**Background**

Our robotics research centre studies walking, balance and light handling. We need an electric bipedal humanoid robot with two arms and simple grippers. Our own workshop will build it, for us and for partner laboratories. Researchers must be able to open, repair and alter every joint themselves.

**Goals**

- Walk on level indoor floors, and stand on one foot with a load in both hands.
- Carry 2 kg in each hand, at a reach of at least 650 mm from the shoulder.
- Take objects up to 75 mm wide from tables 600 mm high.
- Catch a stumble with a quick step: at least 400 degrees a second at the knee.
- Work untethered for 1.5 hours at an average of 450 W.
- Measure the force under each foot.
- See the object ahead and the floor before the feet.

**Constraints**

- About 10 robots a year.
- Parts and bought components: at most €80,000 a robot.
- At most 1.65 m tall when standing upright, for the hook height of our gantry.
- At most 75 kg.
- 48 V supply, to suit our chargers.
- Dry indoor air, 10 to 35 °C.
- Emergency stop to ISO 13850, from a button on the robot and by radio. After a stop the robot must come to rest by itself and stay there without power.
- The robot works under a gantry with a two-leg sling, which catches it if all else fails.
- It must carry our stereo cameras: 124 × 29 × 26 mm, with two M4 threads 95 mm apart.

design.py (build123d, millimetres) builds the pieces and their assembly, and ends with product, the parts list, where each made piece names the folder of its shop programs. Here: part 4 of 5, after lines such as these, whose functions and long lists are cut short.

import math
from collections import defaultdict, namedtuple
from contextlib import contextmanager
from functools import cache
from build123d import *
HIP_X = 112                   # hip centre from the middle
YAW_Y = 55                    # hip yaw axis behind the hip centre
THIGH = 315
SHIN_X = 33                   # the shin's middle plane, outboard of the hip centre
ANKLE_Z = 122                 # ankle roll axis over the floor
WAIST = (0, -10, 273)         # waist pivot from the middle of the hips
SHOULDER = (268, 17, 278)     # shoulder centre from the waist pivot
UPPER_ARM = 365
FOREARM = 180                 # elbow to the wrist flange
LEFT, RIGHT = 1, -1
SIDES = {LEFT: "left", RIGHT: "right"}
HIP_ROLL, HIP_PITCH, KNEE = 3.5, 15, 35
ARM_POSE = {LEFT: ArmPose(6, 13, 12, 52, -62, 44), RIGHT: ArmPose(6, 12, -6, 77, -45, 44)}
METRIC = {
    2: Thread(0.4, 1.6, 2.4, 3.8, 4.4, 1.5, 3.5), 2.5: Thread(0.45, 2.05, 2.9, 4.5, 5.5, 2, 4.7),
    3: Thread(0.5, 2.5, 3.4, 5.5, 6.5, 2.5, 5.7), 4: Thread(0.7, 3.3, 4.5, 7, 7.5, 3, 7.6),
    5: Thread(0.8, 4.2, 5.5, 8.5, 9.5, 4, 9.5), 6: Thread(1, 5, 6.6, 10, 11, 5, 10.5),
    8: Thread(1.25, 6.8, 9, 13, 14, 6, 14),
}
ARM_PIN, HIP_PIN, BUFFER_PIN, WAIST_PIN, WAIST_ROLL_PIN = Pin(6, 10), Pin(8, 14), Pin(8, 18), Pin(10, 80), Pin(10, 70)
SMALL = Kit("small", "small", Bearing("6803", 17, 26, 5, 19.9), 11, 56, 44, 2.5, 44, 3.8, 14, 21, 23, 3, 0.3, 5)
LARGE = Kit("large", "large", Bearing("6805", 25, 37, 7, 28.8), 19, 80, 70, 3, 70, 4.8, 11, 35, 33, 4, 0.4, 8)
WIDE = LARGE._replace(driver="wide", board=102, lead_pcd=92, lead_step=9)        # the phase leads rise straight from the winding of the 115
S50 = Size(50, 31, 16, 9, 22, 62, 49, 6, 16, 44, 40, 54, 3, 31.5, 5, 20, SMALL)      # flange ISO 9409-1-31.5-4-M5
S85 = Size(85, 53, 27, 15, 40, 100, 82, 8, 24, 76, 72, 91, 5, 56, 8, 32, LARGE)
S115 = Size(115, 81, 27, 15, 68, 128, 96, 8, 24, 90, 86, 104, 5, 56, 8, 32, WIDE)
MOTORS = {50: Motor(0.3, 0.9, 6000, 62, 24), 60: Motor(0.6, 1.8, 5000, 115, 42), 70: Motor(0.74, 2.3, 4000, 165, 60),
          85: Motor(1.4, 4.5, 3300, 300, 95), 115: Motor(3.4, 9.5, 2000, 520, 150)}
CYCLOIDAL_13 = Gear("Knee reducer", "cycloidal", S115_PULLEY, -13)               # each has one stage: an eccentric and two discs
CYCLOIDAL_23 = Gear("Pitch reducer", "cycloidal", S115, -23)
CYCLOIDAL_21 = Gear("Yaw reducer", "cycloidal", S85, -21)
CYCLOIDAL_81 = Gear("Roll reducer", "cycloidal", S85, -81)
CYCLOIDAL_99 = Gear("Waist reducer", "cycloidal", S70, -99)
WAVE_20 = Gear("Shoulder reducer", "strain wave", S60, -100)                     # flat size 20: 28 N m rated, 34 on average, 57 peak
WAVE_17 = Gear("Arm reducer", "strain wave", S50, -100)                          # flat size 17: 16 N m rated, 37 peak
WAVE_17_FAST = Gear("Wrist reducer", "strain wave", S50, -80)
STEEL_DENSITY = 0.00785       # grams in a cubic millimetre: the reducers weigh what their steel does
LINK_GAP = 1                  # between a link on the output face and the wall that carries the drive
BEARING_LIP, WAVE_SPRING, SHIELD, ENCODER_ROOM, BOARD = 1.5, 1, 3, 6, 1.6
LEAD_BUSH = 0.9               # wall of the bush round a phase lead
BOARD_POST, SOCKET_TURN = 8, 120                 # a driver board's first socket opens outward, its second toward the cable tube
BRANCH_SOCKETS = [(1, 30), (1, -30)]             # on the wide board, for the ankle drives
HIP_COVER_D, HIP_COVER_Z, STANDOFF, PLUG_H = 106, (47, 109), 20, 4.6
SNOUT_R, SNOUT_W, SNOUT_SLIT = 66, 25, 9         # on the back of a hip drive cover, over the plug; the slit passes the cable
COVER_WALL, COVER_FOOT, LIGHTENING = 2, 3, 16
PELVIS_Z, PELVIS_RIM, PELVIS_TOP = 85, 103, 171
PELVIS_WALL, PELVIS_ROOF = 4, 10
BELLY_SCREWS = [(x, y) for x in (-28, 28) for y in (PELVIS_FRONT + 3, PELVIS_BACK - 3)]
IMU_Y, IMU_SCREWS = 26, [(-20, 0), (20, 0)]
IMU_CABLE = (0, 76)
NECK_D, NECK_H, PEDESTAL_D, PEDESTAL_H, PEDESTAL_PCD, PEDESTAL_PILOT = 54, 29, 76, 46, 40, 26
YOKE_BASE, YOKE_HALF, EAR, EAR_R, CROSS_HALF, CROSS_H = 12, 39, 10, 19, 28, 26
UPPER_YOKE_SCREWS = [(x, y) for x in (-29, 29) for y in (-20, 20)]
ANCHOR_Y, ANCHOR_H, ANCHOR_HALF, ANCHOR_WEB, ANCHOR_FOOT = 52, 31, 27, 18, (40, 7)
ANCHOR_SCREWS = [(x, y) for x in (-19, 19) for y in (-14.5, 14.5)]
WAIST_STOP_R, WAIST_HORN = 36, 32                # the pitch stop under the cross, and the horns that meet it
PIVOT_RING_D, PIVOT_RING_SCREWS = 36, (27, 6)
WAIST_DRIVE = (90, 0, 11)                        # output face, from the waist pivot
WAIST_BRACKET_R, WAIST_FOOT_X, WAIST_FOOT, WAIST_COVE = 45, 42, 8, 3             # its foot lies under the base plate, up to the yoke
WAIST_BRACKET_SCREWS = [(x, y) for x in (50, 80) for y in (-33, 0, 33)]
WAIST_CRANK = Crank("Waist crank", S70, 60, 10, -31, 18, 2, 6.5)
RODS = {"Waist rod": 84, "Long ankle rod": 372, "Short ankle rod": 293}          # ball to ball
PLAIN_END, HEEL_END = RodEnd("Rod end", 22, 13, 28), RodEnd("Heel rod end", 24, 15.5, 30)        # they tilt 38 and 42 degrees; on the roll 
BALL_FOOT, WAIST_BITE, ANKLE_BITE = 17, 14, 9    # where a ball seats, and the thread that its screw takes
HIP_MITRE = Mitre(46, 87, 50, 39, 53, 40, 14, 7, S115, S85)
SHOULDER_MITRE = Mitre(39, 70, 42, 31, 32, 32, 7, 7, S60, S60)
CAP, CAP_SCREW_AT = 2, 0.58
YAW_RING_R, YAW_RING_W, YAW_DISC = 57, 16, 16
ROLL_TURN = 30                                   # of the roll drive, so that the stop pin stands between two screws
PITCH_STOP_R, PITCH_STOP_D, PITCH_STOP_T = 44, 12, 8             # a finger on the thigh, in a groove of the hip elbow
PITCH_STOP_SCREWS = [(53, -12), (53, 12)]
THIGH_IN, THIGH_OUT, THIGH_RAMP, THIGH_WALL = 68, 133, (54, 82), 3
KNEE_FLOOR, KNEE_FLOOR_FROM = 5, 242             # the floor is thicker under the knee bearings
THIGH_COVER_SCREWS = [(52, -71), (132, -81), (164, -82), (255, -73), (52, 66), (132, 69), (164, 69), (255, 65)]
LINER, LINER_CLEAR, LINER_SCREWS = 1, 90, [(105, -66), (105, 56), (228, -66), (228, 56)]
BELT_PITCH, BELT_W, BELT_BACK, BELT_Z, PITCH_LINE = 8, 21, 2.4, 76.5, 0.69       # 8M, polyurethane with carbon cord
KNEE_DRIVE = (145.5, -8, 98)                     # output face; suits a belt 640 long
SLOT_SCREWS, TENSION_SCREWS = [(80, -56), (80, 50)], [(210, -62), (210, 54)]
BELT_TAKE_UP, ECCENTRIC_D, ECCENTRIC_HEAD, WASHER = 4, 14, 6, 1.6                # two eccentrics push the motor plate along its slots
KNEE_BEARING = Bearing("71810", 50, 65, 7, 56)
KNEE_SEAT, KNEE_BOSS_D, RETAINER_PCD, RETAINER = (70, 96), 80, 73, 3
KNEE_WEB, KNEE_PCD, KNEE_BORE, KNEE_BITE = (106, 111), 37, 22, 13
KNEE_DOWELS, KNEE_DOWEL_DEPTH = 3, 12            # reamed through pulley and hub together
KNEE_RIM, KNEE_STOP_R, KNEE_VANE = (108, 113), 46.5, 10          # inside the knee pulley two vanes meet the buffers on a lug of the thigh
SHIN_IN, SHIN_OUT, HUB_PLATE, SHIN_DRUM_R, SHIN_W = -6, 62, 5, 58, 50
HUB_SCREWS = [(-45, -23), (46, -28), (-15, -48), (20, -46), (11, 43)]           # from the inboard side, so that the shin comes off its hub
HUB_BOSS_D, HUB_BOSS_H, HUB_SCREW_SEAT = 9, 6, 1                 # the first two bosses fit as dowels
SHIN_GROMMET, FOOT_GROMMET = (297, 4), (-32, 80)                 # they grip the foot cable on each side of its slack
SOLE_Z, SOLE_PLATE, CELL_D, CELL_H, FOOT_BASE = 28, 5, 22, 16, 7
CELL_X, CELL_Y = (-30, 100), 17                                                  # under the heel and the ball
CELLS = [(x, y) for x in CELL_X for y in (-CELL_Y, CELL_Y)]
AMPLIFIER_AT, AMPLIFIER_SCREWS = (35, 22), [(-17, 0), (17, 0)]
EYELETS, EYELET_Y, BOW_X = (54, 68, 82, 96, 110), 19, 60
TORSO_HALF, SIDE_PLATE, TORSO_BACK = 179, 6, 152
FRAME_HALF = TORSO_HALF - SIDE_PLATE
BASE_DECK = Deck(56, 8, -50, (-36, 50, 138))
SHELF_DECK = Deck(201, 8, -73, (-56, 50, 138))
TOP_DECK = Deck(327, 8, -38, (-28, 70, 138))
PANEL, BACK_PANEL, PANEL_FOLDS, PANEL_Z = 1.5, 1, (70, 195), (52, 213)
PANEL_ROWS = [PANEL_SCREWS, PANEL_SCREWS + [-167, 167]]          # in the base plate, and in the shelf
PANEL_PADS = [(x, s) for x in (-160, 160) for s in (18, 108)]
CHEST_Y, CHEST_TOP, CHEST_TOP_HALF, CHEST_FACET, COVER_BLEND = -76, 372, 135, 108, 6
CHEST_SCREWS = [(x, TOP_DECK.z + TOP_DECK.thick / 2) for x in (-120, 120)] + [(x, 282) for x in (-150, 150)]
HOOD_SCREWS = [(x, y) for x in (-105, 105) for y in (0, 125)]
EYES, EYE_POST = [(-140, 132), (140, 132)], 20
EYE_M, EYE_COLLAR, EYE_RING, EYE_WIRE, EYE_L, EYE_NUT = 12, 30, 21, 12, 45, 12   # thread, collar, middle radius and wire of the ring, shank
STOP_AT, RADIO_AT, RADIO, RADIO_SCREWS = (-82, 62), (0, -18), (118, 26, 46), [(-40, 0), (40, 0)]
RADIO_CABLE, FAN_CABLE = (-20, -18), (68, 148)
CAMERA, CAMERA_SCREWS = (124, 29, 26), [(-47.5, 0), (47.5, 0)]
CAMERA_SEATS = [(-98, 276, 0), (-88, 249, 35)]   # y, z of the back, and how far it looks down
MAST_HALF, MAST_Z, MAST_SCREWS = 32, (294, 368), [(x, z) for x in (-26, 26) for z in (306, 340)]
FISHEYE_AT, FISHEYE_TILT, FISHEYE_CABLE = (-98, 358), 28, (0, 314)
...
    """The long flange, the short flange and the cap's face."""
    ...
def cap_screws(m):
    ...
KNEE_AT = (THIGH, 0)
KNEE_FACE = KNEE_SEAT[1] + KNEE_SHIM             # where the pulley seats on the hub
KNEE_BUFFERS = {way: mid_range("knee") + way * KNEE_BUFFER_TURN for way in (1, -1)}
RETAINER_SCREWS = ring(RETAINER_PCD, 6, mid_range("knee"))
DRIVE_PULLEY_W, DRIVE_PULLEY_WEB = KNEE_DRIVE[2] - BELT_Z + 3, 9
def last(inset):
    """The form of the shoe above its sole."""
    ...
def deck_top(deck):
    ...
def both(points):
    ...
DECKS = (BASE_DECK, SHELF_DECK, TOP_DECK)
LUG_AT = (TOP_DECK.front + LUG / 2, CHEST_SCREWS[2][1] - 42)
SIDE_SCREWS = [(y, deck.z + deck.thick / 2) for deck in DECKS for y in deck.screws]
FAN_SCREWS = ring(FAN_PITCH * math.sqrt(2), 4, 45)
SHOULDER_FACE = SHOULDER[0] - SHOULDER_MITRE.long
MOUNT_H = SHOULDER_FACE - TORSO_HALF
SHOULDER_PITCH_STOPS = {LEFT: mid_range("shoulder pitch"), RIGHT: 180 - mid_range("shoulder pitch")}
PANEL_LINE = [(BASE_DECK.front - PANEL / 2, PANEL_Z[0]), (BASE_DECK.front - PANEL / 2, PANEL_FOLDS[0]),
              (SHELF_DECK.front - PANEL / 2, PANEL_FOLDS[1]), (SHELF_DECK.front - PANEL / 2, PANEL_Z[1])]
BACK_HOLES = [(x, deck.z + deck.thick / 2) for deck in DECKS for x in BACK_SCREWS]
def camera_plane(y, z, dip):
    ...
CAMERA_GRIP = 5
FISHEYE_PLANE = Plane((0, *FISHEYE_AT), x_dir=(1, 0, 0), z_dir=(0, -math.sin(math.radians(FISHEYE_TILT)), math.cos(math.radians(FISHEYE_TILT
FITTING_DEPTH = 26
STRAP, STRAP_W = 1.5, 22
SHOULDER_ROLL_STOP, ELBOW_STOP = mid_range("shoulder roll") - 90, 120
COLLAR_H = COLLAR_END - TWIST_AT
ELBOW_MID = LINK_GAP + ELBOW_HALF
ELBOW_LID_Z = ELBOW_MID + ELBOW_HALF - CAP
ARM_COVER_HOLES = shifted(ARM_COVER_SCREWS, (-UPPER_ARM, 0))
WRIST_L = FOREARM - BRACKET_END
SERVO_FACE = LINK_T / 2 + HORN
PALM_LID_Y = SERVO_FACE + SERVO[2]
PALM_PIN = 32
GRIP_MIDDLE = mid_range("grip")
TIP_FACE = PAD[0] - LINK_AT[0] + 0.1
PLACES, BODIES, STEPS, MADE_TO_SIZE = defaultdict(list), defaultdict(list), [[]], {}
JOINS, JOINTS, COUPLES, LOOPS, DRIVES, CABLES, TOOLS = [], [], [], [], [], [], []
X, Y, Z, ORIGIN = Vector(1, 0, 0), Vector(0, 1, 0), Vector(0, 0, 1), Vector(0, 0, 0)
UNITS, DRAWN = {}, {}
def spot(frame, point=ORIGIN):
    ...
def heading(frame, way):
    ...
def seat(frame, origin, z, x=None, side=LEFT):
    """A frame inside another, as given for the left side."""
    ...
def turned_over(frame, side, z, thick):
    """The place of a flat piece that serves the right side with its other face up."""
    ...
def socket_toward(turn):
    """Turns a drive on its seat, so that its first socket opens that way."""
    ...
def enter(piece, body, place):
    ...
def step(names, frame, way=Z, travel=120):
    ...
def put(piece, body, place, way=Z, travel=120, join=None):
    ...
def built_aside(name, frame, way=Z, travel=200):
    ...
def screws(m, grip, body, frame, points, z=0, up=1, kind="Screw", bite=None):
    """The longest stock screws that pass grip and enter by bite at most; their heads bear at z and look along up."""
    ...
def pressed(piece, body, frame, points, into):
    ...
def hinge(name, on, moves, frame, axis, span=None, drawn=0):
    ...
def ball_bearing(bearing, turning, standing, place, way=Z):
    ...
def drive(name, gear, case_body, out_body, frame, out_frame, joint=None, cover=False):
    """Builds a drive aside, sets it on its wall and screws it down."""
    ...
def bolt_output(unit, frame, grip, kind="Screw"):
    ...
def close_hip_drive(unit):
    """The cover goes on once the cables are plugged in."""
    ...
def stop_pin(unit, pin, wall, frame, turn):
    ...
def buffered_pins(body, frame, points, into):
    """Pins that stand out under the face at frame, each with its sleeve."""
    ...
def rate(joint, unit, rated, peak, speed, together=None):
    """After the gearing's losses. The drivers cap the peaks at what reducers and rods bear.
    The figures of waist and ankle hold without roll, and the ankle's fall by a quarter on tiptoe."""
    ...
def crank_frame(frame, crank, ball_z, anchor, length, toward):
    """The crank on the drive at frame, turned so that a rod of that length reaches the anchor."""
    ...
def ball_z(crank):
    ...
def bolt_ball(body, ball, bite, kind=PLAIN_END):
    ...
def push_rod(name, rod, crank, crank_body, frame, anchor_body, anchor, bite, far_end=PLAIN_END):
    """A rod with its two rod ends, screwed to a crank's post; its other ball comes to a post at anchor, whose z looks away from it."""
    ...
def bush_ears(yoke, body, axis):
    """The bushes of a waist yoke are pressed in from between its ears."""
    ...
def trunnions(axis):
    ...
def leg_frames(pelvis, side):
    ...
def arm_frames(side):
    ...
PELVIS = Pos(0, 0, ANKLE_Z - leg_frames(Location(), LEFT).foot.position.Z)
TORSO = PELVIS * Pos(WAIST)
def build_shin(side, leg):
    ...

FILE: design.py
def build_thigh(side, leg):
    who = SIDES[side]
    body, shin, frame = f"{who} thigh", f"{who} shin", seat(leg.thigh, ORIGIN, X, -Z, side)
    knee, below = frame * Pos(*KNEE_AT), seat(leg.shin, ORIGIN, X, -Z, side)
    housing = put(f"{who.title()} thigh", body, frame)
    put("Thigh liner", body, turned_over(frame, side, THIGH_IN - LINER, LINER), Z * -side)
    screws(3, LINER, body, frame, [(x, side * y) for x, y in LINER_SCREWS], THIGH_IN - LINER, -1, "Button screw", 4)
    inner = [ball_bearing(KNEE_BEARING, shin, body, knee * Pos(0, 0, KNEE_SEAT[0]))[0]]
    put("Bearing spacer", body, knee * Pos(0, 0, KNEE_SEAT[0] + KNEE_BEARING.width))
    put("Inner spacer", shin, knee * Pos(0, 0, KNEE_SEAT[0] + KNEE_BEARING.width))
    inner.append(ball_bearing(KNEE_BEARING, shin, body, knee * Pos(0, 0, KNEE_SEAT[1] - KNEE_BEARING.width))[0])
    put("Bearing retainer", body, turned_over(knee, side, KNEE_SEAT[1], RETAINER), Z * side)
    screws(3, RETAINER, body, knee, [(x, side * y) for x, y in RETAINER_SCREWS], KNEE_SEAT[1] + RETAINER, kind="Button screw")
    hub = put(f"{who.title()} knee hub", shin, below, -Z)
    pressed("Knee dowel", shin, below * Pos(0, 0, KNEE_FACE - 10), ring(KNEE_PCD, KNEE_DOWELS), hub)
    JOINS.extend([name, hub, "press"] for name in inner)
    put("Knee shim", shin, below * Pos(0, 0, KNEE_SEAT[1]))
    for turn in KNEE_BUFFERS.values():
        put("Knee buffer", body, knee * Rot(0, 0, side * turn) * Pos(KNEE_STOP_R, 0, THIGH_IN + KNEE_FLOOR), join=(housing, "glue"))
    wheel = put("Knee pulley", shin, below)
    screws(6, KNEE_WEB[1] - KNEE_FACE, shin, below, ring(KNEE_PCD, 6, 30), KNEE_WEB[1], bite=KNEE_BITE)
    with built_aside(shin, frame, -Z, 120):
        build_shin(side, leg)
    screws(5, SHIN_OUT - HUB_BOSS_H - HUB_SCREW_SEAT, shin, below, [(x, side * y) for x, y in HUB_SCREWS], HUB_SCREW_SEAT, -1)
    pulley_body, at = f"{who} knee pulley", frame * Pos(KNEE_DRIVE[0], side * KNEE_DRIVE[1], KNEE_DRIVE[2])
    hinge(pulley_body, body, pulley_body, at, Z * side)
    with built_aside(f"{who} knee motor", at):
        put(f"{who.title()} motor plate", body, at)
        unit = drive(f"{who} knee", CYCLOIDAL_13, body, pulley_body, at * socket_toward(180), at, pulley_body)
        pinion = put("Drive pulley", pulley_body, at, -Z)
        bolt_output(unit, at, DRIVE_PULLEY_WEB)
    belt = enter("Knee belt", body, turned_over(frame, side, BELT_Z, BELT_W))
    STEPS[-1].append({"put": [belt], "in_place": "wound"})      # the endless belt is laid on the knee pulley before the motor is tipped in
    plate = frame * Pos(0, 0, KNEE_DRIVE[2] + LINK_GAP + S115.wall)
    for piece, points, head in (("Washer", SLOT_SCREWS, WASHER), ("Belt eccentric", TENSION_SCREWS, ECCENTRIC_HEAD)):
        throw = BELT_TAKE_UP / 2 * (points is TENSION_SCREWS)
        step([enter(piece, body, seat(plate, (x, side * y, 0), Z, Y * side * y) * Pos(-throw, 0, 0)) for x, y in points], plate)
        screws(6, S115.wall + head, body, plate, [(x, side * y) for x, y in points], head)
    COUPLES.insert(0, {"follows": pulley_body, "drive": f"{who} knee", "between": [pinion, wheel], "belt": belt})
    rate(f"{who} knee", unit, 67, 150, 480)
    flange = seat(leg.hip, ORIGIN, Y, X, side) * mitre_faces(HIP_MITRE)[0].location
    unit = drive(f"{who} hip pitch", CYCLOIDAL_23, body, f"{who} hip", frame * Pos(0, 0, HIP_MITRE.long) * socket_toward(side * PITCH_TURN), flange)
    rate(f"{who} hip pitch", unit, 66, 150, 240)
    finger = frame * Rot(0, 0, side * HIP_PITCH_STOP) * Pos(0, 0, HIP_MITRE.long + LINK_GAP)
    put("Pitch stop", body, finger, -Z, 30)
    screws(6, PITCH_STOP_T, body, finger, PITCH_STOP_SCREWS, -PITCH_STOP_T, -1, "Button screw", S115.wall - 1)
    for half in ("upper", "lower"):
        put(f"{who.title()} {half} thigh cover", body, frame)
    screws(3, 20, body, frame, [(x, side * y) for x, y in THIGH_COVER_SCREWS], THIGH_OUT + 20)
    return unit, flange


def build_leg(side):
    who, leg = SIDES[side], leg_frames(PELVIS, side)
    bracket, hip = f"{who} yaw bracket", f"{who} hip"
    hinge(f"{who} hip yaw", "pelvis", bracket, leg.yaw * Pos(0, YAW_Y, PELVIS_Z), Z * side, "hip yaw")
    hinge(f"{who} hip roll", bracket, hip, leg.hip, Y * -side, "hip roll", HIP_ROLL)
    hinge(f"{who} hip pitch", hip, f"{who} thigh", leg.thigh, -X, "hip pitch", HIP_PITCH)
    hinge(f"{who} knee", f"{who} thigh", f"{who} shin", leg.shin * Pos(side * THIGH_IN, 0, 0), X, "knee", KNEE)
    hinge(f"{who} ankle pitch", f"{who} shin", f"{who} ankle", leg.ankle, -X, "ankle pitch", KNEE - HIP_PITCH)
    hinge(f"{who} ankle roll", f"{who} ankle", f"{who} foot", leg.foot, Y * -side, "ankle roll", -HIP_ROLL)
    roll_at, elbow = seat(leg.yaw, Y * HIP_MITRE.short, Y, Z), seat(leg.hip, ORIGIN, Y, X, side)
    _, short_face, cap_face = (elbow * face.location for face in mitre_faces(HIP_MITRE))
    yaw = drive(f"{who} hip yaw", CYCLOIDAL_21, "pelvis", bracket, seat(leg.yaw, (0, YAW_Y, PELVIS_Z - LINK_GAP), Z, Y) * socket_toward(0), roll_at * YAW_FACE.location, cover=True)
    hanger = put("Yaw bracket", bracket, roll_at, -X)
    bolt_output(yaw, roll_at * YAW_FACE.location, YAW_DISC - 8.5)
    roll = drive(f"{who} hip roll", CYCLOIDAL_81, bracket, hip, roll_at * socket_toward(-side * ROLL_TURN), short_face, cover=True)
    stop_pin(roll, HIP_PIN, hanger, roll_at, side * HIP_ROLL_STOP)
    for unit in (yaw, roll):
        close_hip_drive(unit)
    rate(f"{who} hip yaw", yaw, 25, 80, 240)
    rate(f"{who} hip roll", roll, 96, 160, 240)
    with built_aside(f"{who} leg", elbow, -Z, 300):
        pitch, flange = build_thigh(side, leg)
        put("Hip elbow", hip, elbow, -X)
        bolt_output(pitch, flange, HIP_MITRE.long_floor)
    bolt_output(roll, short_face, HIP_MITRE.floor)
    put("Hip cap", hip, cap_face, Z, 40)
    screws(3, CAP, hip, cap_face, cap_screws(HIP_MITRE), CAP, kind="Button screw", bite=4)


# ---------------------------------------------------------------- arms
def build_gripper(side, hand, palm):
    who, opening = SIDES[side], ARM_POSE[side].grip
    body, grip, crank_body = f"{who} hand", f"{who} grip", f"{who} grip crank"
    swing = Vector(math.sin(math.radians(opening)), 0, math.cos(math.radians(opening)))
    lean = math.radians(opening - GRIP_MIDDLE)
    tail = Vector(-math.sin(lean), 0, -math.cos(lean))
    reach = SERVO_DROP * math.cos(lean) + math.sqrt(GRIP_THROW ** 2 - (SERVO_DROP * math.sin(lean)) ** 2)
    servo = seat(hand, (SERVO_AT[0], SERVO_FACE, SERVO_AT[1]), -Y, X)
    crank = seat(hand, (SERVO_AT[0], SERVO_FACE - HORN, SERVO_AT[1]), -Y, tail * reach + Z * SERVO_DROP)
    with built_aside(crank_body, hand, Y, 70):
        shaft = put("Grip crank", crank_body, crank)
        for bearing, depth in GRIP_BEARINGS.items():
            JOINS.append([ball_bearing(bearing, crank_body, body, crank * Pos(0, 0, depth))[0], shaft, "press"])
    knuckles = []
    for way, finger in ((1, "driven"), (-1, "idler")):
        knuckle_body, link_body, tip_body = (f"{who} {finger} {part}" for part in ("knuckle", "link", "tip"))
        outer, inner = (seat(hand, (x, 0, z), Y * -way, swing, way) for x, z in (KNUCKLE_AT, LINK_AT))
        tip = seat(hand, Vector(LINK_AT[0], 0, LINK_AT[1]) + swing * FINGER_LINK, Z, X, way)
        knuckles.append(enter(f"{finger.title()} knuckle", knuckle_body, outer))
        step(knuckles[-1:], hand, -tail if way > 0 else -X, 80)
        put("Finger link", link_body, inner, X, 80)
        for at in (inner, outer):
            put("Palm pin", body, seat(at, Z * -way * PALM_PIN / 2, Z * way), Z, 60, (palm, "press"))
        fingertip = put("Fingertip", tip_body, tip, Z, 60)
        for at in (inner, outer):
            put("Finger pin", tip_body, at * Pos(FINGER_LINK, 0, -FINGER_W / 2), Z, 30, (fingertip, "press"))
        put("Finger pad", tip_body, seat(tip * Pos(TIP_FACE, 0, FINGER_L) * Rot(0, -TOE_IN, 0), Z * -PAD[2] / 2, -X, Z), Z, 10, (fingertip, "glue"))
        hinge(grip if way > 0 else knuckle_body, body, knuckle_body, outer, -Z, "grip" if way > 0 else None, opening)
        hinge(link_body, body, link_body, inner, -Z)
        hinge(tip_body, knuckle_body, tip_body, outer * Pos(FINGER_LINK, 0, 0), -Z)
        LOOPS.append({"between": [tip_body, link_body], "at": spot(tip), "axis": heading(hand, Y)})
    with built_aside(f"{who} servo", hand, Y, 60):
        motor = [enter("Grip servo", body, servo), enter("Grip servo horn", crank_body, crank * Pos(0, 0, -HORN))]
        step(motor, servo)
        put("Grip coupling", crank_body, crank, Z, 20)
        screws(2, GRIP_COUPLING[2], crank_body, crank, ring(HORN_PCD, 4, 45), GRIP_COUPLING[2], bite=HORN)
    lid, lid_screws = seat(hand, Y * PALM_LID_Y, Y, X), [(x, -z) for x, z in PALM_LID_SCREWS]
    pressed("Insert M3", body, lid, lid_screws, palm)
    put("Palm lid", body, seat(hand, Y * PALM_HALF, -Y, X), -Z, 20)
    screws(3, PALM_HALF - PALM_LID_Y, body, lid, lid_screws, PALM_HALF - PALM_LID_Y, kind="Button screw", bite=4.5)
    hinge(crank_body, body, crank_body, crank, -Z)
    LOOPS.append({"between": [f"{who} driven knuckle", crank_body], "type": "slot", "at": spot(crank, (GRIP_THROW, 0, LINK_T - GEAR_W / 2)),
                  "axis": heading(hand, Y), "along": heading(hand, tail)})
    COUPLES.append({"follows": f"{who} idler knuckle", "drive": grip, "ratio": 1, "between": knuckles[::-1]})
    DRIVES.append({"joint": grip, "by": motor, "rated": 4.2, "peak": 8.4, "speed": 60, "brake": False})
    TOOLS.append({"on": palm, "at": spot(hand, Z * 150), "payload_kg": 2})


def build_arm(side):
    who, arm, pose = SIDES[side], arm_frames(side), ARM_POSE[side]
    shoulder, yoke, upper, forearm, hand = (f"{who} {link}" for link in ("shoulder", "shoulder yoke", "upper arm", "forearm", "hand"))
    hinge(f"{who} shoulder roll", shoulder, yoke, arm.yoke, Y * -side, "shoulder roll", pose.roll)
    hinge(f"{who} arm twist", yoke, upper, arm.upper * Pos(0, 0, -TWIST_AT), Z * side, "arm twist", pose.twist)
    hinge(f"{who} elbow", upper, forearm, arm.forearm, -X, "elbow", pose.elbow)
    hinge(f"{who} wrist", forearm, hand, arm.hand, Z * side, "wrist", pose.wrist)
    elbow = seat(arm.shoulder, ORIGIN, Y, -X, side)
    long_face, short_face, cap_face = (elbow * face.location for face in mitre_faces(SHOULDER_MITRE))
    roll_at = seat(arm.yoke, Y * SHOULDER_MITRE.short, Y, -Z)
    spacer, twist_at = (seat(frame, Z * -TWIST_AT, -Z, -Y) for frame in (arm.yoke, arm.upper))
    beam, cheek = seat(arm.upper, (-ELBOW_MID, 0, -UPPER_ARM), X, -Z), seat(arm.forearm, X * -ELBOW_MID, X, -Z)
    wrist_at, flange, palm = seat(arm.forearm, Z * -FOREARM, Z, X), arm.hand * Rot(0, 0, 45), seat(arm.hand, ORIGIN, -Z, X)
    with built_aside(f"{who} arm", elbow, -X, 200):
        carrier = put("Shoulder yoke", yoke, roll_at)
        put("Twist spacer", yoke, spacer)
        with built_aside(f"{who} twist", twist_at):
            collar = put("Twist collar", upper, twist_at)
            twist = drive(f"{who} arm twist", WAVE_17, upper, yoke, twist_at, spacer)
            stop_pin(twist, ARM_PIN, collar, twist_at, 0)
        bolt_output(twist, spacer, TWIST_AT - SHELF_AT[0], "Button screw")
        roll = drive(f"{who} shoulder roll", WAVE_20, yoke, shoulder, roll_at * socket_toward(0), short_face)
        stop_pin(roll, ARM_PIN, carrier, roll_at, side * SHOULDER_ROLL_STOP)
        put("Shoulder cover", yoke, roll_at)
        screws(3, COVER_FOOT, yoke, roll_at, ROLL_COVER_SCREWS, YOKE_DEPTH + COVER_FOOT)
        put("Shoulder elbow", shoulder, elbow, -Z)
        bolt_output(roll, short_face, SHOULDER_MITRE.floor)
        with built_aside(upper, twist_at):
            bone = put("Arm beam", upper, beam)
            put("Arm sleeve", upper, twist_at * Pos(0, 0, COLLAR_H), -Z)
            screws(5, SLEEVE_FLOOR - BEAM_SLOT, upper, twist_at, [(x, 0) for x in BEAM_SCREWS], SLEEVE_END - TWIST_AT - SLEEVE_FLOOR, -1)
            bend = drive(f"{who} elbow", WAVE_17, upper, forearm, beam * socket_toward(180), cheek)
            stop_pin(bend, ARM_PIN, bone, beam, ELBOW_STOP)
            put("Elbow lid", upper, beam * Pos(0, 0, ELBOW_LID_Z))
            screws(3, CAP, upper, beam, ELBOW_LID_SCREWS, ELBOW_LID_Z + CAP, kind="Button screw")
            for way in (1, -1):
                face = seat(beam, Z * (ELBOW_MID + way * BEAM_W / 2), Z * way, X)
                put("Arm cover", upper, face)
                screws(3, COVER_FOOT, upper, face, ARM_COVER_HOLES, COVER_FOOT)
        for plane in radial(6, COLLAR_H + LAP / 2):
            screws(4, (ARM_D - SLEEVE_BORE) / 2, upper, twist_at * plane.location, [(0, 0)], ARM_D / 2, kind="Button screw", bite=5)
        put("Forearm", forearm, cheek, -Z)
        bolt_output(bend, cheek, CHEEK_FLOOR)
        put("Elbow cap", forearm, cheek * Pos(0, 0, -CHEEK - CAP), -Z)
        screws(3, CAP, forearm, cheek, ring(CHEEK_CAP_PCD, 3, 60), -CHEEK - CAP, -1, "Button screw")
        with built_aside(f"{who} wrist", wrist_at, -Z):
            housing = put("Wrist housing", forearm, wrist_at)
            wrist = drive(f"{who} wrist", WAVE_17_FAST, forearm, hand, wrist_at, flange)
            stop_pin(wrist, ARM_PIN, housing, wrist_at, 0)
        for plane in radial(4, WRIST_L - LAP / 2, 45):
            screws(4, (WRIST_D - WRIST_BORE) / 2, forearm, wrist_at * plane.location, [(0, 0)], WRIST_D / 2, kind="Button screw", bite=5)
        put("Hand coupling", hand, flange, -Z)
        bolt_output(wrist, flange, COUPLING_WEB, "Button screw")
        rim = [palm * plane.offset(WRIST_D / 2).location for plane in radial(4, COUPLING_SCREW_Z, 45)]
        with built_aside(f"{who} gripper", palm, Z, 120):
            block = put("Palm", hand, palm)
            for at in rim:
                pressed("Screw sleeve", hand, at, [(0, 0)], block)
            build_gripper(side, palm, block)
        for at in rim:
            screws(4, (WRIST_D - COUPLING_D) / 2, hand, at, [(0, 0)], kind="Button screw", bite=7)
    bolt_output(UNITS[f"{who} shoulder pitch"], long_face, SHOULDER_MITRE.long_floor)
    put("Shoulder cap", shoulder, cap_face, Z, 40)
    screws(3, CAP, shoulder, cap_face, cap_screws(SHOULDER_MITRE), CAP, kind="Button screw", bite=4)
    rate(f"{who} shoulder roll", roll, 34, 54, 180)
    rate(f"{who} arm twist", twist, 11, 28, 180)
    rate(f"{who} elbow", bend, 11, 28, 180)
    rate(f"{who} wrist", wrist, 8, 23, 240)


# ---------------------------------------------------------------- torso
def waist_link(side):
    """The frames of a waist drive, its crank, and the ball on the pelvis."""
    at = seat(TORSO, WAIST_DRIVE, X, Z, side)
    anchor = seat(PELVIS, (ANCHOR_HALF + PLAIN_END.half, ANCHOR_Y, PELVIS_TOP + ANCHOR_H), X, side=side)
    return at, crank_frame(at, WAIST_CRANK, ball_z(WAIST_CRANK), anchor.position, RODS["Waist rod"], Y), anchor


FRONT = seat(TORSO, ORIGIN, -Y, X)       # (x, z) of the torso, looking forward
FLANK = seat(TORSO, ORIGIN, X, Y)        # (y, z) of the torso, looking to its left


def build_frame():
    base, shelf = (TORSO * Pos(0, 0, deck_top(deck)) for deck in DECKS[:2])
    plate = put("Base plate", "torso", TORSO * Pos(0, 0, BASE_DECK.z))
    screws(6, BASE_DECK.thick - 3.5, "torso", base, UPPER_YOKE_SCREWS, -3.5, kind="Button screw")
    for side, who in SIDES.items():
        name = f"{who} waist crank"
        at, crank, anchor = waist_link(side)
        hinge(name, "torso", name, at, Z)
        with built_aside(f"{who} waist motor", TORSO, Y, 220):
            put("Waist bracket", "torso", at)
            unit = drive(name, CYCLOIDAL_99, "torso", name, at * socket_toward(-60 * side), crank)
            put("Waist crank", name, crank, -Z)
            bolt_output(unit, crank, WAIST_CRANK.seat, "Button screw")
            push_rod(f"{who} waist rod", "Waist rod", WAIST_CRANK, name, crank, "pelvis", anchor, WAIST_BITE)
        screws(5, BASE_DECK.thick - 3, "torso", base, [(side * x, y) for x, y in WAIST_BRACKET_SCREWS], -3, kind="Button screw", bite=WAIST_FOOT + 1)
        bolt_ball("pelvis", anchor, WAIST_BITE)
        with built_aside(f"{who} waist pod", at, Z, 120):
            pod = put("Waist pod", "torso", at)
            pressed("Insert M3", "torso", TORSO * Pos(0, 0, BASE_DECK.z), [(side * x, y) for x, y in WAIST_POD_SCREWS], pod)
            end = at * Pos(0, 0, TORSO_HALF - WAIST_DRIVE[0])
            pressed("Insert M3", "torso", end, ring(*POD_CAP_SCREWS), pod)
            for way in (1, -1):
                flank = seat(at, (POD_CLIP_AT[0], way * POD_HALF, POD_CLIP_AT[1]), Y * way)
                pressed("Insert M3", "torso", flank, [(0, 0)], pod)
                screws(3, 0, "torso", flank, [(0, 0)], kind="Button screw")
        put("Waist pod cap", "torso", end, Z, 30)
        screws(3, COVER_WALL, "torso", end, ring(*POD_CAP_SCREWS), COVER_WALL, kind="Button screw", bite=4)
    screws(3, BASE_DECK.thick, "torso", base, both(WAIST_POD_SCREWS), bite=4.5)
    for d, points in BASE_GROMMETS.items():
        pressed(f"Grommet {d}", "torso", base, points, plate)
    rate("waist pitch", UNITS["left waist crank"], 104, 190, 90, "waist roll")
    rate("waist roll", UNITS["right waist crank"], 74, 140, 90, "waist pitch")
    put("Brake resistor", "torso", base * Pos(*RESISTOR_AT))
    screws(4, 3, "torso", base, shifted(RESISTOR_SCREWS, RESISTOR_AT), 3, bite=7)
    put("Battery pad", "torso", base * Pos(0, BATTERY_Y, 0), join=(plate, "glue"))
    put("Battery", "torso", base * Pos(0, BATTERY_Y, BATTERY_PAD))
    step([enter("Battery stop", "torso", base * Pos(*at)) for at in BATTERY_STOPS], base)
    screws(5, COVER_FOOT, "torso", base, BATTERY_STOPS, COVER_FOOT, bite=7)
    for k, y in enumerate(STRAP_Y, 1):
        with built_aside(f"strap {k}", base, Z, 120):
            strap = put("Battery strap", "torso", base * Pos(0, y, 0))
            for side in SIDES:
                put("Strap pad", "torso", base * Pos(side * STRAP_PAD_X, y, BATTERY_PAD + BATTERY[2] + STRAP_GAP - STRAP_PAD), -Z, join=(strap, "glue"))
    screws(4, STRAP, "torso", base, both([(STRAP_X, y) for y in STRAP_Y]), STRAP, bite=7)
    for side, who in SIDES.items():
        wall = put(f"{who.title()} side plate", "torso", seat(TORSO, X * FRAME_HALF, X, Y, side))
        pressed("Grommet 4", "torso", seat(TORSO, (FRAME_HALF, *FAN_CABLE), -X, Y, side), [(0, 0)], wall)
        screws(4, SIDE_PLATE, "torso", FLANK, SIDE_SCREWS[:3], side * TORSO_HALF, side, "Button screw", 7)
    put("Shelf plate", "torso", TORSO * Pos(0, 0, SHELF_DECK.z), Y, 260)
    for side in SIDES:
        screws(4, SIDE_PLATE, "torso", FLANK, SIDE_SCREWS[3:6], side * TORSO_HALF, side, "Button screw", 7)
    for piece, at, feet in (("Motion computer", COMPUTERS[0], COMPUTER_SCREWS), ("Vision computer", COMPUTERS[1], COMPUTER_SCREWS), *(("Contactor", at, CONTACTOR_SCREWS) for at in CONTACTORS)):
        put(piece, "torso", shelf * Pos(*at), Z, 160)
        screws(4, 3, "torso", shelf, shifted(feet, at), 3, bite=7)
    step([enter("Board spacer", "torso", shelf * Pos(*p)) for p in shifted(POWER_SCREWS, POWER_AT)], shelf, Z, 160)
    put("Power board", "torso", shelf * Pos(*POWER_AT, POWER_POST), Z, 160)
    screws(3, POWER_POST + BOARD, "torso", shelf, shifted(POWER_SCREWS, POWER_AT), POWER_POST + BOARD, bite=7)
    put("Top plate", "torso", TORSO * Pos(0, 0, TOP_DECK.z))
    for side, who in SIDES.items():
        put("Cover lug", "torso", seat(TORSO, (FRAME_HALF, *LUG_AT), Y * side, -X, side), Z * -side)
        screws(4, SIDE_PLATE, "torso", FLANK, SIDE_SCREWS[6:] + [LUG_AT], side * TORSO_HALF, side, "Button screw", 7)
        at, arm = seat(TORSO, (SHOULDER_FACE, *SHOULDER[1:]), -X, Z, side), arm_frames(side)
        hinge(f"{who} shoulder pitch", "torso", f"{who} shoulder", arm.shoulder, -X, "shoulder pitch", ARM_POSE[side].pitch)
        with built_aside(f"{who} shoulder mount", at, -Z):
            mount = put("Shoulder mount", "torso", at)
            unit = drive(f"{who} shoulder pitch", WAVE_20, "torso", f"{who} shoulder", at * socket_toward(120 * side),
                         seat(arm.shoulder, ORIGIN, Y, -X, side) * mitre_faces(SHOULDER_MITRE)[0].location)
            stop_pin(unit, ARM_PIN, mount, at, SHOULDER_PITCH_STOPS[side])
        screws(4, 8, "torso", at, ring(MOUNT_PCD, 6), MOUNT_H - 8, -1, "Button screw", 6)
        rate(f"{who} shoulder pitch", unit, 34, 54, 180)
        fan = seat(TORSO, (TORSO_HALF, *FAN_AT), X, Z, side)
        put("Fan", "torso", fan)
        screws(4, FAN_W, "torso", fan, FAN_SCREWS, FAN_W, kind="Button screw", bite=6)
        put("Fan pod", "torso", fan)
        screws(3, COVER_FOOT, "torso", fan, [(z - FAN_AT[1], 0) for _, z in POD_SCREWS], COVER_FOOT)

def build_covers():
    roof, relay = TORSO * Pos(0, 0, CHEST_TOP), TORSO * Pos(*RELAY_AT, deck_top(TOP_DECK))
    put("Safety relay", "torso", relay)
    screws(4, 3, "torso", relay, RELAY_SCREWS, 3, bite=7)
    for at in EYES:
        put("Eye post", "torso", TORSO * Pos(*at, deck_top(TOP_DECK)))
        put("Lifting eye", "torso", TORSO * Pos(*at, deck_top(TOP_DECK) + EYE_POST))
        put("Eye nut", "torso", TORSO * Pos(*at, TOP_DECK.z - EYE_NUT), -Z, 30)
    with built_aside("hood", TORSO):
        put("Hood", "torso", TORSO)
        put("Stop button", "torso", roof * Pos(*STOP_AT))
        put("Panel nut", "torso", roof * Pos(*STOP_AT, -STOP_SEAT - 5), -Z)
        put("Stop receiver", "torso", roof * Pos(*RADIO_AT))
        screws(4, COVER_WALL, "torso", roof, shifted(RADIO_SCREWS, RADIO_AT), -COVER_WALL, -1)
    screws(4, COVER_FOOT, "torso", TORSO, HOOD_SCREWS, deck_top(TOP_DECK) + COVER_FOOT)
    panel = put("Chest panel", "torso", TORSO, -Y)
    for deck, row in zip(DECKS, PANEL_ROWS):
        screws(4, PANEL, "torso", FRONT, [(x, deck.z + deck.thick / 2) for x in row], PANEL - deck.front, kind="Button screw", bite=7)
    low, high = (Vector(0, *p) for p in PANEL_LINE[1:3])
    slant = seat(TORSO, low, X.cross(high - low), X)
    for at in PANEL_PADS:
        put("Panel pad", "torso", slant * Pos(*at, PANEL / 2), join=(panel, "glue"))
    with built_aside("chest", TORSO, -Y):
        put("Chest cover", "torso", TORSO)
        put("Camera mast", "torso", TORSO, -Y)
        screws(4, COVER_WALL, "torso", FRONT, MAST_SCREWS, -CHEST_Y - COVER_WALL, -1)
        fisheye = TORSO * FISHEYE_PLANE.location
        parts = [enter(piece, "torso", fisheye) for piece in ("Fisheye camera", "Fisheye lens")]
        step(parts, fisheye)
        for which, at in zip(("Depth", "Floor"), CAMERA_SEATS):
            frame = TORSO * camera_plane(*at).location
            step([enter(f"{which} camera", "torso", frame), enter(f"{which} camera glass", "torso", frame)], frame)
            screws(4, CAMERA_GRIP, "torso", frame, CAMERA_SCREWS, -CAMERA_GRIP, -1, bite=6)
    screws(4, COVER_FOOT, "torso", FRONT, CHEST_SCREWS, COVER_FOOT - TOP_DECK.front)
    with built_aside("back", TORSO, Y, 60):
        put("Back panel", "torso", FRONT * Pos(0, 0, -TORSO_BACK - BACK_PANEL))
        for piece, (x, z) in (("Main switch", SWITCH_AT), ("Charge socket", CHARGE_AT), ("Reset button", RESET_AT), ("Data socket", DATA_AT)):
            face = seat(TORSO, (x, TORSO_BACK + BACK_PANEL, z), Y, X)
            put(piece, "torso", face, Z, 40)
            put("Panel nut", "torso", face * Pos(0, 0, -BACK_PANEL - 5), -Z, 40)
    screws(4, BACK_PANEL, "torso", FRONT, BACK_HOLES, -TORSO_BACK - BACK_PANEL, -1, "Button screw", 7)


def build_robot():
    pelvis = put("Pelvis", "pelvis", PELVIS)
    pressed("Grommet 3", "pelvis", PELVIS * Pos(0, 0, PELVIS_TOP), [IMU_CABLE], pelvis)
    buffered_pins("pelvis", PELVIS * Pos(0, 0, PELVIS_Z), YAW_STOPS, pelvis)
    ceiling = seat(PELVIS, (0, IMU_Y, PELVIS_TOP - PELVIS_ROOF), -Z, X)
    put("Inertial sensor", "pelvis", ceiling)
    screws(3, 3, "pelvis", ceiling, IMU_SCREWS, 3)
    put("Belly cover", "pelvis", PELVIS * Pos(0, 0, PELVIS_Z), -Z)
    screws(3, COVER_FOOT, "pelvis", PELVIS, BELLY_SCREWS, PELVIS_Z - COVER_FOOT, -1)
    anchor = PELVIS * Pos(0, ANCHOR_Y, PELVIS_TOP)
    put("Rod anchor", "pelvis", anchor)
    screws(6, ANCHOR_FOOT[1], "pelvis", anchor, ANCHOR_SCREWS, ANCHOR_FOOT[1], bite=PELVIS_ROOF - 1)
    put("Pedestal", "pelvis", PELVIS * Pos(*WAIST[:2], PELVIS_TOP))
    lower = put("Lower yoke", "pelvis", TORSO)
    screws(6, YOKE_BASE - 7 + PEDESTAL_H, "pelvis", TORSO, ring(PEDESTAL_PCD, 4, 45), YOKE_FOOT + YOKE_BASE - 7, bite=10)
    buffer = put("Waist buffer", "pelvis", seat(TORSO, (-EAR_IN, *WAIST_STOP), X, Z), X, 80)
    JOINS.append([buffer, put("Stop pin 10x80", "pelvis", seat(TORSO, (-WAIST_PIN.length / 2, *WAIST_STOP), X), Z, 90, (lower, "press")), "press"])
    bush_ears(lower, "pelvis", X)
    put("Waist cross", "waist", TORSO)
    trunnions(X)
    with built_aside("upper yoke", TORSO):
        upper = put("Upper yoke", "torso", TORSO)
        buffer = put("Waist buffer", "torso", seat(TORSO, (0, -EAR_IN, WAIST_STOP_R), Y, -Z), X, 80)
        JOINS.append([buffer, put("Stop pin 10x70", "torso", seat(TORSO, (0, -WAIST_ROLL_PIN.length / 2, WAIST_STOP_R), Y), Z, 90, (upper, "press")), "press"])
        bush_ears(upper, "torso", Y)
        put("Pivot ring", "torso", FRONT * Pos(0, 0, EAR_IN + EAR))
        screws(3, CAP, "torso", FRONT, ring(*PIVOT_RING_SCREWS), EAR_IN + EAR + CAP, kind="Button screw")
    trunnions(Y)
    hinge("waist pitch", "pelvis", "waist", TORSO, X, "waist pitch")
    hinge("waist roll", "waist", "torso", TORSO, Y, "waist roll")
    for side in SIDES:
        build_leg(side)
    build_frame()
    for side in SIDES:
        build_arm(side)
    build_covers()


WAIST_CABLE, ARM_CABLE, SIGNAL_CABLE, SERVO_LEAD, POWER_CABLE, WIRE, BEND = 5, 4, 3, 2.5, 6, 1.5, 3.2
LEG_CORES = [(SIGNAL_CABLE, "black rubber"), (3.6, "black plastic"), (3.6, "black plastic")]      # the CAN pair, and two thin-wall poles of 4 mm2
LEG_BUNDLE, LEG_CORE_PCD, LEG_BEND, LEG_FIXED_BEND = 8, 4.3, 24, 13.2        # the bundle bends wider where it moves


def along(body, frame, *places):
    return [(body, spot(frame, place)) for place in places]


def in_torso(*places, side=LEFT):
    return along("torso", TORSO, *((side * x, y, z) for x, y, z in places))


def rounded(corners, radii):
    """The points and headings of a line that runs straight from corner to corner, and round each at its radius."""
    ways = [(b - a).normalized() for (_, a), (_, b) in zip(corners, corners[1:])]
    through = [[*corners[0], ways[0]]]
    for (body, corner), before, after, r in zip(corners[1:], ways, ways[1:], radii):
        half = math.radians(before.get_angle(after)) / 2
        reach, middle = r * math.tan(half), corner + (after - before).normalized() * (r / math.cos(half) - r)
        through += [[body, corner - before * reach, before], [body, middle, (before + after).normalized()], [body, corner + after * reach, after]]
    return through + [[*corners[-1], ways[-1]]]


def cable(d, corners, finish="black rubber"):
    CABLES.append({"d": d, "finish": finish, "through": rounded(corners, [BEND * d] * len(corners))})


def leg_cable(corners, *radii):
    """Three loose cores that lie against each other; they leave a driver's plug with the CAN pair underneath."""
    middle = rounded(corners, radii)
    start = Plane(ORIGIN, x_dir=middle[0][2].cross(middle[3][2]).cross(middle[0][2]), z_dir=middle[0][2])
    for (d, finish), at in zip(LEG_CORES, ring(LEG_CORE_PCD, 3)):
        off, before, through = start.from_local_coords(at), start.z_dir, []
        for body, point, way in middle:
            off, before = off - (before + way) * (off.dot(way) / (1 + before.dot(way))), way
            through.append([body, point + off, way])
        CABLES.append({"d": d, "finish": finish, "through": through})


def pair(d, corners, apart):
    """A red and a black lead side by side."""
    for way, colour in ((1, "red"), (-1, "black")):
        cable(d, [(body, point + Vector(apart) * way / 2) for body, point in corners], f"{colour} plastic")


def loop(d, points, finish="black rubber"):
    """A cable that hangs in one smooth curve through its points."""
    spots = [point for _, point in points]
    ways = [(b - a).normalized() for a, b in zip(spots, spots[1:])]
    CABLES.append({"d": d, "finish": finish, "through": [[*point, (a + b).normalized()] for point, a, b in zip(points, ways[:1] + ways, ways + ways[-1:])]})


def over_board(unit, which, *places):
    """Corners (radius, height over the board) on the line through a drive's first (1) or second (-1) socket."""
    frame = unit.frame * Rot(0, 0, which * SOCKET_TURN) * Pos(0, 0, stack(unit.gear.size).board + BOARD)
    return along(unit.case_body, frame, *((r, 0, z) for r, z in places))


def socket(unit, which):
    kit = unit.gear.size.kit
    return over_board(unit, which, (kit.socket_r, 2.8 if kit is SMALL else PLUG_H))


def into_tube(unit, d):
    """From the second socket over the board and into the drive's hollow middle."""
    kit = unit.gear.size.kit
    return socket(unit, -1) + over_board(unit, -1, ((d - kit.cable_bore) / 2 + 0.7, d + 1))


def leg_into_tube(unit):
    """From the second socket through the length of its plug, and down the far side of the drive's hollow middle."""
    return socket(unit, -1) + over_board(unit, -1, ((LEG_BUNDLE - LARGE.cable_bore) / 2 + 0.2, PLUG_H))


def out_of_tube(unit, d):
    return into_tube(unit, d)[::-1]


def from_power_board(name, rise, side=LEFT):
    """Straight up from a socket of the power board."""
    (x, y), = shifted([(POWER_SOCKETS | SINGLE_SOCKETS)[name]], POWER_AT)
    return in_torso((x, y, deck_top(SHELF_DECK) + POWER_POST + BOARD + 2), (x, y, rise), side=side)


def wire_motors():
    for unit in UNITS.values():
        size, z = unit.gear.size, stack(unit.gear.size)
        for at, colour in zip(phase_leads(size.kit), ("red", "yellow", "blue")):
            cable(size.kit.lead_hole - 2 * LEAD_BUSH, along(unit.case_body, unit.frame, (*at, z.stator + size.stator_len), (*at, z.board)), f"{colour} plastic")


def wire_leg(side):
    who, leg = SIDES[side], leg_frames(PELVIS, side)
    yaw, roll, pitch, knee, upper, lower = (UNITS[f"{who} {name}"] for name in ("hip yaw", "hip roll", "hip pitch", "knee", "upper ankle crank", "lower ankle crank"))

    def on(link, frame, *places):
        return along(f"{who} {link}", seat(frame, ORIGIN, X, -Z, side), *((x, side * y, z) for x, y, z in places))

    level = PELVIS_Z - LINK_GAP + stack(S85).board + BOARD + PLUG_H
    slack = along("pelvis", PELVIS, *((side * x, y, z) for x, y, z in ((TRUNK_HOLES[1][0], 122, 108), (62, 160, 108), (62, 160, level), (HIP_X, 152, level))))
    trunk = in_torso((100, 131, 262), (100, 131, 175), (*TRUNK_HOLES[1], 110), side=side)
    leg_cable(from_power_board("leg", 262, side) + trunk + slack + socket(yaw, 1), *[LEG_BEND] * 8)
    behind = along(f"{who} yaw bracket", leg.yaw, (0, YAW_Y - 5, 72), (0, 112, 72))
    leg_cable(leg_into_tube(yaw) + behind + over_board(roll, 1, (SNOUT_R + 29, PLUG_H)) + socket(roll, 1), LEG_FIXED_BEND, LEG_BEND, LEG_BEND, LEG_FIXED_BEND)
    leg_cable(leg_into_tube(roll) + along(f"{who} hip", leg.hip, ORIGIN) + leg_into_tube(pitch)[::-1], LEG_FIXED_BEND, LEG_BEND, LEG_FIXED_BEND)
    leg_cable(socket(pitch, 1) + over_board(pitch, 1, (59, PLUG_H)) + over_board(knee, 1, (59, PLUG_H)) + socket(knee, 1), LEG_FIXED_BEND, LEG_FIXED_BEND)
    for way, plug, ankle in zip((1, -1), BRANCH_SOCKETS, (upper, lower)):
        branch = along(knee.case_body, knee.frame, (*plug, stack(S115).board + BOARD + 2.8))
        down_thigh = on("thigh", leg.thigh, (187, KNEE_DRIVE[1] + side * way * 12, 183.8), (THIGH - 2.5 * way, -4, 150))
        cable(ARM_CABLE, branch + down_thigh + on("shin", leg.shin, (-2.5 * way, -4, 59.4)) + socket(ankle, 1))
    cable(2, socket(upper, -1) + over_board(upper, -1, (0, 2.8)) + socket(lower, 1))
    foot, body, height = seat(leg.foot, Z * -ANKLE_Z, Z, -Y), f"{who} foot", SOLE_Z + SOLE_PLATE + 6
    (down, back), (grip_x, grip_z), (x, y) = SHIN_GROMMET, FOOT_GROMMET, AMPLIFIER_AT
    calf = on("shin", leg.shin, (70, 26, 60), (98, 37, 60), (128, 13, SHIN_X), (275, 13, SHIN_X), (down, back, SHIN_X), (down, back, SHIN_X + side * 46))
    bow = along(body, foot, (-20, 62, ANKLE_Z + 8), (-24, 20, 100), (grip_x, 28, grip_z), (grip_x, -24, grip_z))
    through_window = along(body, foot, (0, -24, grip_z), (0, y, grip_z), (x, y, height + 24), (x, y, height - 2))      # clear of the gap that the load cells bridge
    cable(SIGNAL_CABLE, socket(lower, -1) + over_board(lower, -1, (0, 2.8)) + calf + bow + through_window)
    for cell_x, cell_y in CELLS:
        way = math.copysign(1, cell_x)
        loop(1.5, along(body, foot, (cell_x - way * CELL_D / 2, cell_y, height + 4), (x + way * 34, (cell_y + CELL_Y) / 2, height + 8.5), (x + way * 11, y + cell_y / 4, height + 2)))
    lace(body, foot)


def lace(body, foot):
    def instep(x, y, lift):
        return max((point for point, _ in last(0).find_intersection_points(Axis((x, y, 0), Z))), key=lambda p: p.Z) + Z * lift

    for side in SIDES:
        points = []
        for k, (x, onward) in enumerate(zip(EYELETS[::-1], EYELETS[-2::-1])):
            points += [instep(x, side * (-1) ** k * EYELET_Y, 2), instep((x + onward) / 2, 0, 4 + 1.7 * side)]
        bow = [(EYELETS[0], EYELET_Y, 4), (BOW_X, 0, 11), (BOW_X + 2, -24, 14), (BOW_X + 16, -43, 22), (BOW_X + 30, -42, 16), (BOW_X + 20, -20, 12), (BOW_X + 6, 2, 14), (BOW_X + 42, 30, 6)]
        loop(3, along(body, foot, *points, *(instep(x, side * y, lift) for x, y, lift in bow)), "black fabric")


def wire_arm(side):
    who, arm = SIDES[side], arm_frames(side)
    pitch, roll, twist, elbow, wrist = (UNITS[f"{who} {name}"] for name in ("shoulder pitch", "shoulder roll", "arm twist", "elbow", "wrist"))
    yoke, cheek, palm = seat(arm.yoke, Y * SHOULDER_MITRE.short, Y, -Z), seat(arm.forearm, X * -ELBOW_MID, X, -Z), seat(arm.hand, ORIGIN, -Z, X)
    forearm, hand, (x, z) = f"{who} forearm", f"{who} hand", SERVO_SOCKET
    cable(ARM_CABLE, from_power_board("arm", 268, side) + socket(pitch, 1))
    cable(ARM_CABLE, into_tube(pitch, ARM_CABLE) + along(f"{who} shoulder", arm.shoulder, ORIGIN) + out_of_tube(roll, ARM_CABLE))
    round_yoke = along(roll.case_body, yoke, (41, 0, 66.4), (42, 0, 24), (69, 0, 24), (69, 0, -SHOULDER_MITRE.short))
    cable(ARM_CABLE, socket(roll, 1) + round_yoke + out_of_tube(twist, ARM_CABLE))
    down_beam = over_board(twist, 1, (30, 16), (0, 34)) + over_board(elbow, 1, (46, ELBOW_MID - stack(S50).board - BOARD), (42, 7))
    cable(ARM_CABLE, socket(twist, 1) + down_beam + socket(elbow, 1))
    cable(ARM_CABLE, into_tube(elbow, ARM_CABLE) + along(forearm, cheek, (-1.4, 2.4, -10), (72, 1.8, -8), (88, 3, 22)) + socket(wrist, 1))
    if side == RIGHT:
        outside = along(forearm, cheek, (98, -8, 24), (83, -3, 10), (80, -3, -15), (94, 18, -44), (140, 62, -42))
        loop(ARM_CABLE, socket(wrist, -1) + outside + along(hand, palm, (16, -92, 8), (x + 17, -70, z + 4), (x + 1, -50, z + 1), (x, -38, z), (x, -28, z), (x, SERVO_FACE, z)))
    else:
        coil = [(*polar(COIL_R, 60 * k), 10 + SERVO_LEAD * k / 6) for k in range(16)]      # winds and unwinds as the wrist turns
        cable(SERVO_LEAD, into_tube(wrist, ARM_CABLE) + along(hand, palm, (-3, -2, 11), *coil, (x, -3, z), (x, SERVO_FACE, z)))


def wire_torso():
    studs, rear, ports = deck_top(SHELF_DECK) + 52, COMPUTERS[0][1] + COMPUTER[1] / 2, deck_top(SHELF_DECK) + 28
    front, (x, y) = rear - COMPUTER[1], CONTACTORS[1]
    pair(POWER_CABLE, from_power_board("battery", 260) + in_torso((99, 102, 260), (99, 102, deck_top(BASE_DECK) + BATTERY_PAD + BATTERY[2])), (-5, 6, 0))
    cable(POWER_CABLE, in_torso((x, y - 10, studs), (x, y - 10, 292), (-x, y - 10, 292), (-x, y - 10, studs)), "orange rubber")
    for side, who in SIDES.items():
        cable(POWER_CABLE, from_power_board("contactor", 292, side) + in_torso((x, y + 10, 292), (x, y + 10, studs), side=side), "orange rubber")
        cable(SIGNAL_CABLE, from_power_board("coil", 236, side) + in_torso((x - 19, y + 2, 236), side=side))
        down = in_torso((97, 117, 250), (97, 117, 182), (*WAIST_HOLES[1], 182), (*WAIST_HOLES[1], 45), side=side)
        cable(WAIST_CABLE, from_power_board("waist", 250, side) + down + socket(UNITS[f"{who} waist crank"], 1))
        to_fan = in_torso((95, 88, 236), (95, 80, 180), (160, *FAN_CABLE), (186, *FAN_CABLE), (196, 73.5, FAN_AT[1]), side=side)
        pair(WIRE, from_power_board("fan", 236, side) + to_fan, Y * 1.8)
        cable(SIGNAL_CABLE, from_power_board("computer", ports, side) + in_torso((26, rear, ports), side=side))
    for x, z in (SWITCH_AT, CHARGE_AT):
        pair(2, in_torso((x, TORSO_BACK + BACK_PANEL - FITTING_DEPTH, z), (x, BATTERY_Y + BATTERY[1] / 2, z)), X * 6)
    cable(ARM_CABLE, from_power_board("bus", ports) + in_torso((-38, rear, ports)), "blue plastic")
    cable(2, from_power_board("link", 280) + in_torso((x, y - 10, 280), (x, y - 10, studs)), "orange rubber")
    to_resistor = in_torso((-99, RESISTOR_AT[1], 256), (-99, RESISTOR_AT[1], 170), (*RESISTOR_AT, 170), (*RESISTOR_AT, deck_top(BASE_DECK) + RESISTOR[2]))
    cable(WAIST_CABLE, from_power_board("brake", 256) + to_resistor)
    terminals, level, inside = RELAY_AT[0] - RELAY[0] / 2, deck_top(TOP_DECK) + 11, TORSO_BACK + BACK_PANEL - FITTING_DEPTH
    cable(ARM_CABLE, from_power_board("relay", 275) + in_torso((-12, 80, 305), (-12, 80, level), (terminals, 80, level)))
    pair(2, from_power_board("precharge", 270) + in_torso((-12, 140, 305), (-12, 126, level), (terminals, 126, level)), Y * 2.6)
    heat_switch = (RESISTOR_AT[0], RESISTOR_AT[1] + 9)
    pair(WIRE, in_torso((*heat_switch, deck_top(BASE_DECK) + RESISTOR[2]), (*heat_switch, 318), (-70, heat_switch[1], 318), (-70, heat_switch[1], level), (terminals, heat_switch[1], level)), Y * 1.8)
    for channel in (level - 1, level + 4):
        pair(WIRE, in_torso((STOP_AT[0] + 10, STOP_AT[1], channel), (terminals, STOP_AT[1], channel)), Y * 1.8)
    (reset_x, reset_z), (data_x, data_z) = RESET_AT, DATA_AT
    pair(WIRE, in_torso((reset_x, inside, reset_z), (reset_x, 104, reset_z), (-85, 95, level), (terminals, 95, level)), Z * 3.5)
    cable(ARM_CABLE, in_torso((data_x, inside, data_z), (data_x, 80, data_z), (90, 76, ports), (90, rear, ports)), "blue plastic")
    cable(ARM_CABLE, in_torso((-80, front, 219), (-80, -60, 219), (80, -60, 219), (80, front, 219)), "blue plastic")
    cable(SIGNAL_CABLE, in_torso((terminals, 48, level), (RADIO_CABLE[0], 48, level), (*RADIO_CABLE, level), (*RADIO_CABLE, CHEST_TOP)), "yellow plastic")
    for k, at in enumerate(CAMERA_SEATS):
        cable(SIGNAL_CABLE, along("torso", TORSO * camera_plane(*at).location, (30 - 14 * k, 0, 0), (30 - 14 * k, 0, 8 * k - 32)) + in_torso((30 - 14 * k, -58, 226), (30 - 14 * k, front, 226)))
    stem = along("torso", TORSO * FISHEYE_PLANE.location, (0, 0, -10), (0, 0, -50))
    cable(SIGNAL_CABLE, stem + in_torso((0, -56, FISHEYE_CABLE[1]), (50, -56, 226), (50, front, 226)))
    ceiling = PELVIS_TOP - PELVIS_ROOF - 7
    sensor = along("pelvis", PELVIS, (0, IMU_Y + 12, ceiling), (*IMU_CABLE, ceiling - 3), (*IMU_CABLE, 186), (0, 104, 186), (0, 104, 112), (SENSOR_HOLE[0], 122, 112))
    cable(SIGNAL_CABLE, sensor + in_torso((*SENSOR_HOLE, 180), (-80, 100, 180), (-66, 75, 195), (-66, 75, ports), (-66, rear, ports)))


def wire_robot():
    wire_motors()
    wire_torso()
    for side in SIDES:
        wire_leg(side)
        wire_arm(side)


LEG_AXES = ("hip yaw", "hip roll", "hip pitch", "knee", "ankle pitch", "ankle roll")
ARM_AXES = ("shoulder pitch", "shoulder roll", "arm twist", "elbow", "wrist", "grip")


def posture(seconds, waist, legs, arms):
    """Angles from the upright stance; legs and arms give the left side first."""
    angles = dict(zip(("waist pitch", "waist roll"), waist))
    for who, leg, arm in zip(SIDES.values(), legs, arms):
        angles |= {f"{who} {axis}": angle for axis, angle in zip(LEG_AXES + ARM_AXES, leg + arm)}
    return {"move": {name: angle - DRAWN[name] for name, angle in angles.items()}, "seconds": seconds}


def show():
    stand, stride, crouch = (0, HIP_ROLL, HIP_PITCH, KNEE, KNEE - HIP_PITCH, -HIP_ROLL), (12, 9, 58, 95, 28, -9), (8, 7, 42, 80, 33, -7)
    fore, back = (32, 14, 0, 70, 0, 30), (-12, 24, 0, 45, 0, 30)
    reach, grasp, lift, release = (62, 18, -15, 28, 30, 48), (62, 6, -25, 34, 30, 8), (112, 8, -10, 30, 90, 8), (108, 16, 0, 24, 90, 48)
    return [posture(0.7, (3, -7), (stride, stand), (back, fore)), posture(0.5, (0, 0), (stand, stand), ARM_POSE.values()),
            posture(0.7, (3, 7), (stand, stride), (fore, back)), posture(0.5, (0, 0), (stand, stand), ARM_POSE.values()),
            posture(1, (26, 0), (crouch, crouch), (reach, reach)), posture(0.5, (26, 0), (crouch, crouch), (grasp, grasp)),
            posture(1.2, (-3, 0), (stand, stand), (lift, lift)), posture(0.4, (0, 0), (stand, stand), (release, release)),
            posture(1, (0, 0), (stand, stand), ARM_POSE.values())]


# ================================================================ list of pieces
BRIGHT, DARK, HARD, STEEL, STAINLESS = "aluminium", "#17171a anodised", "#55565a anodised", "zinc steel", "stainless steel"
BLACK, PANEL_PAINT, RUBBER, GREEN = "#0e0e10 plastic", "#18181a paint", "black rubber", "green plastic"


def made(material, finish, *names):
    return {name: {"folder": name.lower().replace(" ", "_"), "material": material, "finish": finish} for name in names}


def bought(name, finish, material, grams, threads=()):
    return {"bought": name, "finish": finish, "material": material, "grams": round(grams, 1)} | ({"threads": list(threads)} if threads else {})


def thread(m, start, end, male=False, pitch=None):
    return {"male": male, "d": m, "pitch": pitch or METRIC[m].pitch, "from": start, "to": end}


def drive_pieces():
    pieces = {}
    for d, motor in MOTORS.items():
        name = f"frameless brushless motor {d} mm, 48 V, {motor.rated} N m rated, {motor.peak} N m peak, {motor.rpm} rpm"
        pieces |= made("aluminium 6061-T6", BRIGHT, f"Motor housing {d}", f"End shield {d}", f"Cable tube {d}") | made("aluminium 7075-T6", HARD, f"Rotor shaft {d}")
        pieces |= {f"Stator {d}": bought(name, "copper", "copper", motor.stator_grams), f"Rotor {d}": bought(name, "blackened steel", "steel", motor.rotor_grams)}
    for gear in dict.fromkeys(unit.gear for unit in UNITS.values()):
        size = gear.size
        name = f"thin-section {gear.kind} reducer, screw circle {size.case_pcd} mm, {abs(gear.ratio)}:1, hollow, sealed, with crossed roller output bearing and dog drive"
        case, flange, gearing = (STEEL_DENSITY * make(size).volume for make in (make_reducer_case, make_reducer_output, make_reducer_input))
        taps = [thread(size.out_m, (x, y, 0), (x, y, 2 * size.out_m + 1)) for x, y in output_screws(size)]
        pieces |= {f"{gear.name} case": bought(name, STAINLESS, "steel", case), f"{gear.name} output": bought(name, STAINLESS, "steel", flange, taps),
                   f"{gear.name} input": bought(name, "blackened steel", "steel", gearing)}
    pieces |= made("FR4", GREEN, *(f"Driver board {kit.driver}" for kit in (SMALL, LARGE, WIDE)))
    pieces |= made("silicone", RUBBER, "Thermal pad")
    for kit in (SMALL, LARGE):
        pieces |= {f"Wave spring {kit.name}": bought(f"bearing preload wave spring for a {kit.bearing.outer} mm bore", STAINLESS, "spring steel", kit.bearing.outer / 100) | {"flexible": True},
                   f"Shaft seal {kit.name}": bought(f"lip seal G {kit.bearing.bore} x {kit.seal_d} x {kit.seal_w}", RUBBER, "rubber NBR", kit.bearing.bore / 15),
                   f"Lead bush {kit.name}": bought(f"silicone sleeve grommet for a {kit.lead_hole} mm hole", RUBBER, "silicone", kit.lead_hole / 70),
                   f"Tube bush {kit.name}": bought(f"flanged polymer plain bush {hub_d(kit):g} x {board_bore(kit):g} x 3", "grey plastic", "acetal (POM)", hub_d(kit) / 70),
                   f"Rotor encoder ring {kit.name}": bought(f"magnetic encoder ring on an aluminium hub, for a shaft of {kit.bearing.bore - 1}", HARD, "aluminium", kit.bearing.bore / 2.8),
                   f"Output encoder ring {kit.name}": bought(f"absolute magnetic encoder ring on a hard anodised hub, for a shaft of {tube_d(kit):g}", HARD, "aluminium", kit.cable_bore / 4.5)}
    return pieces
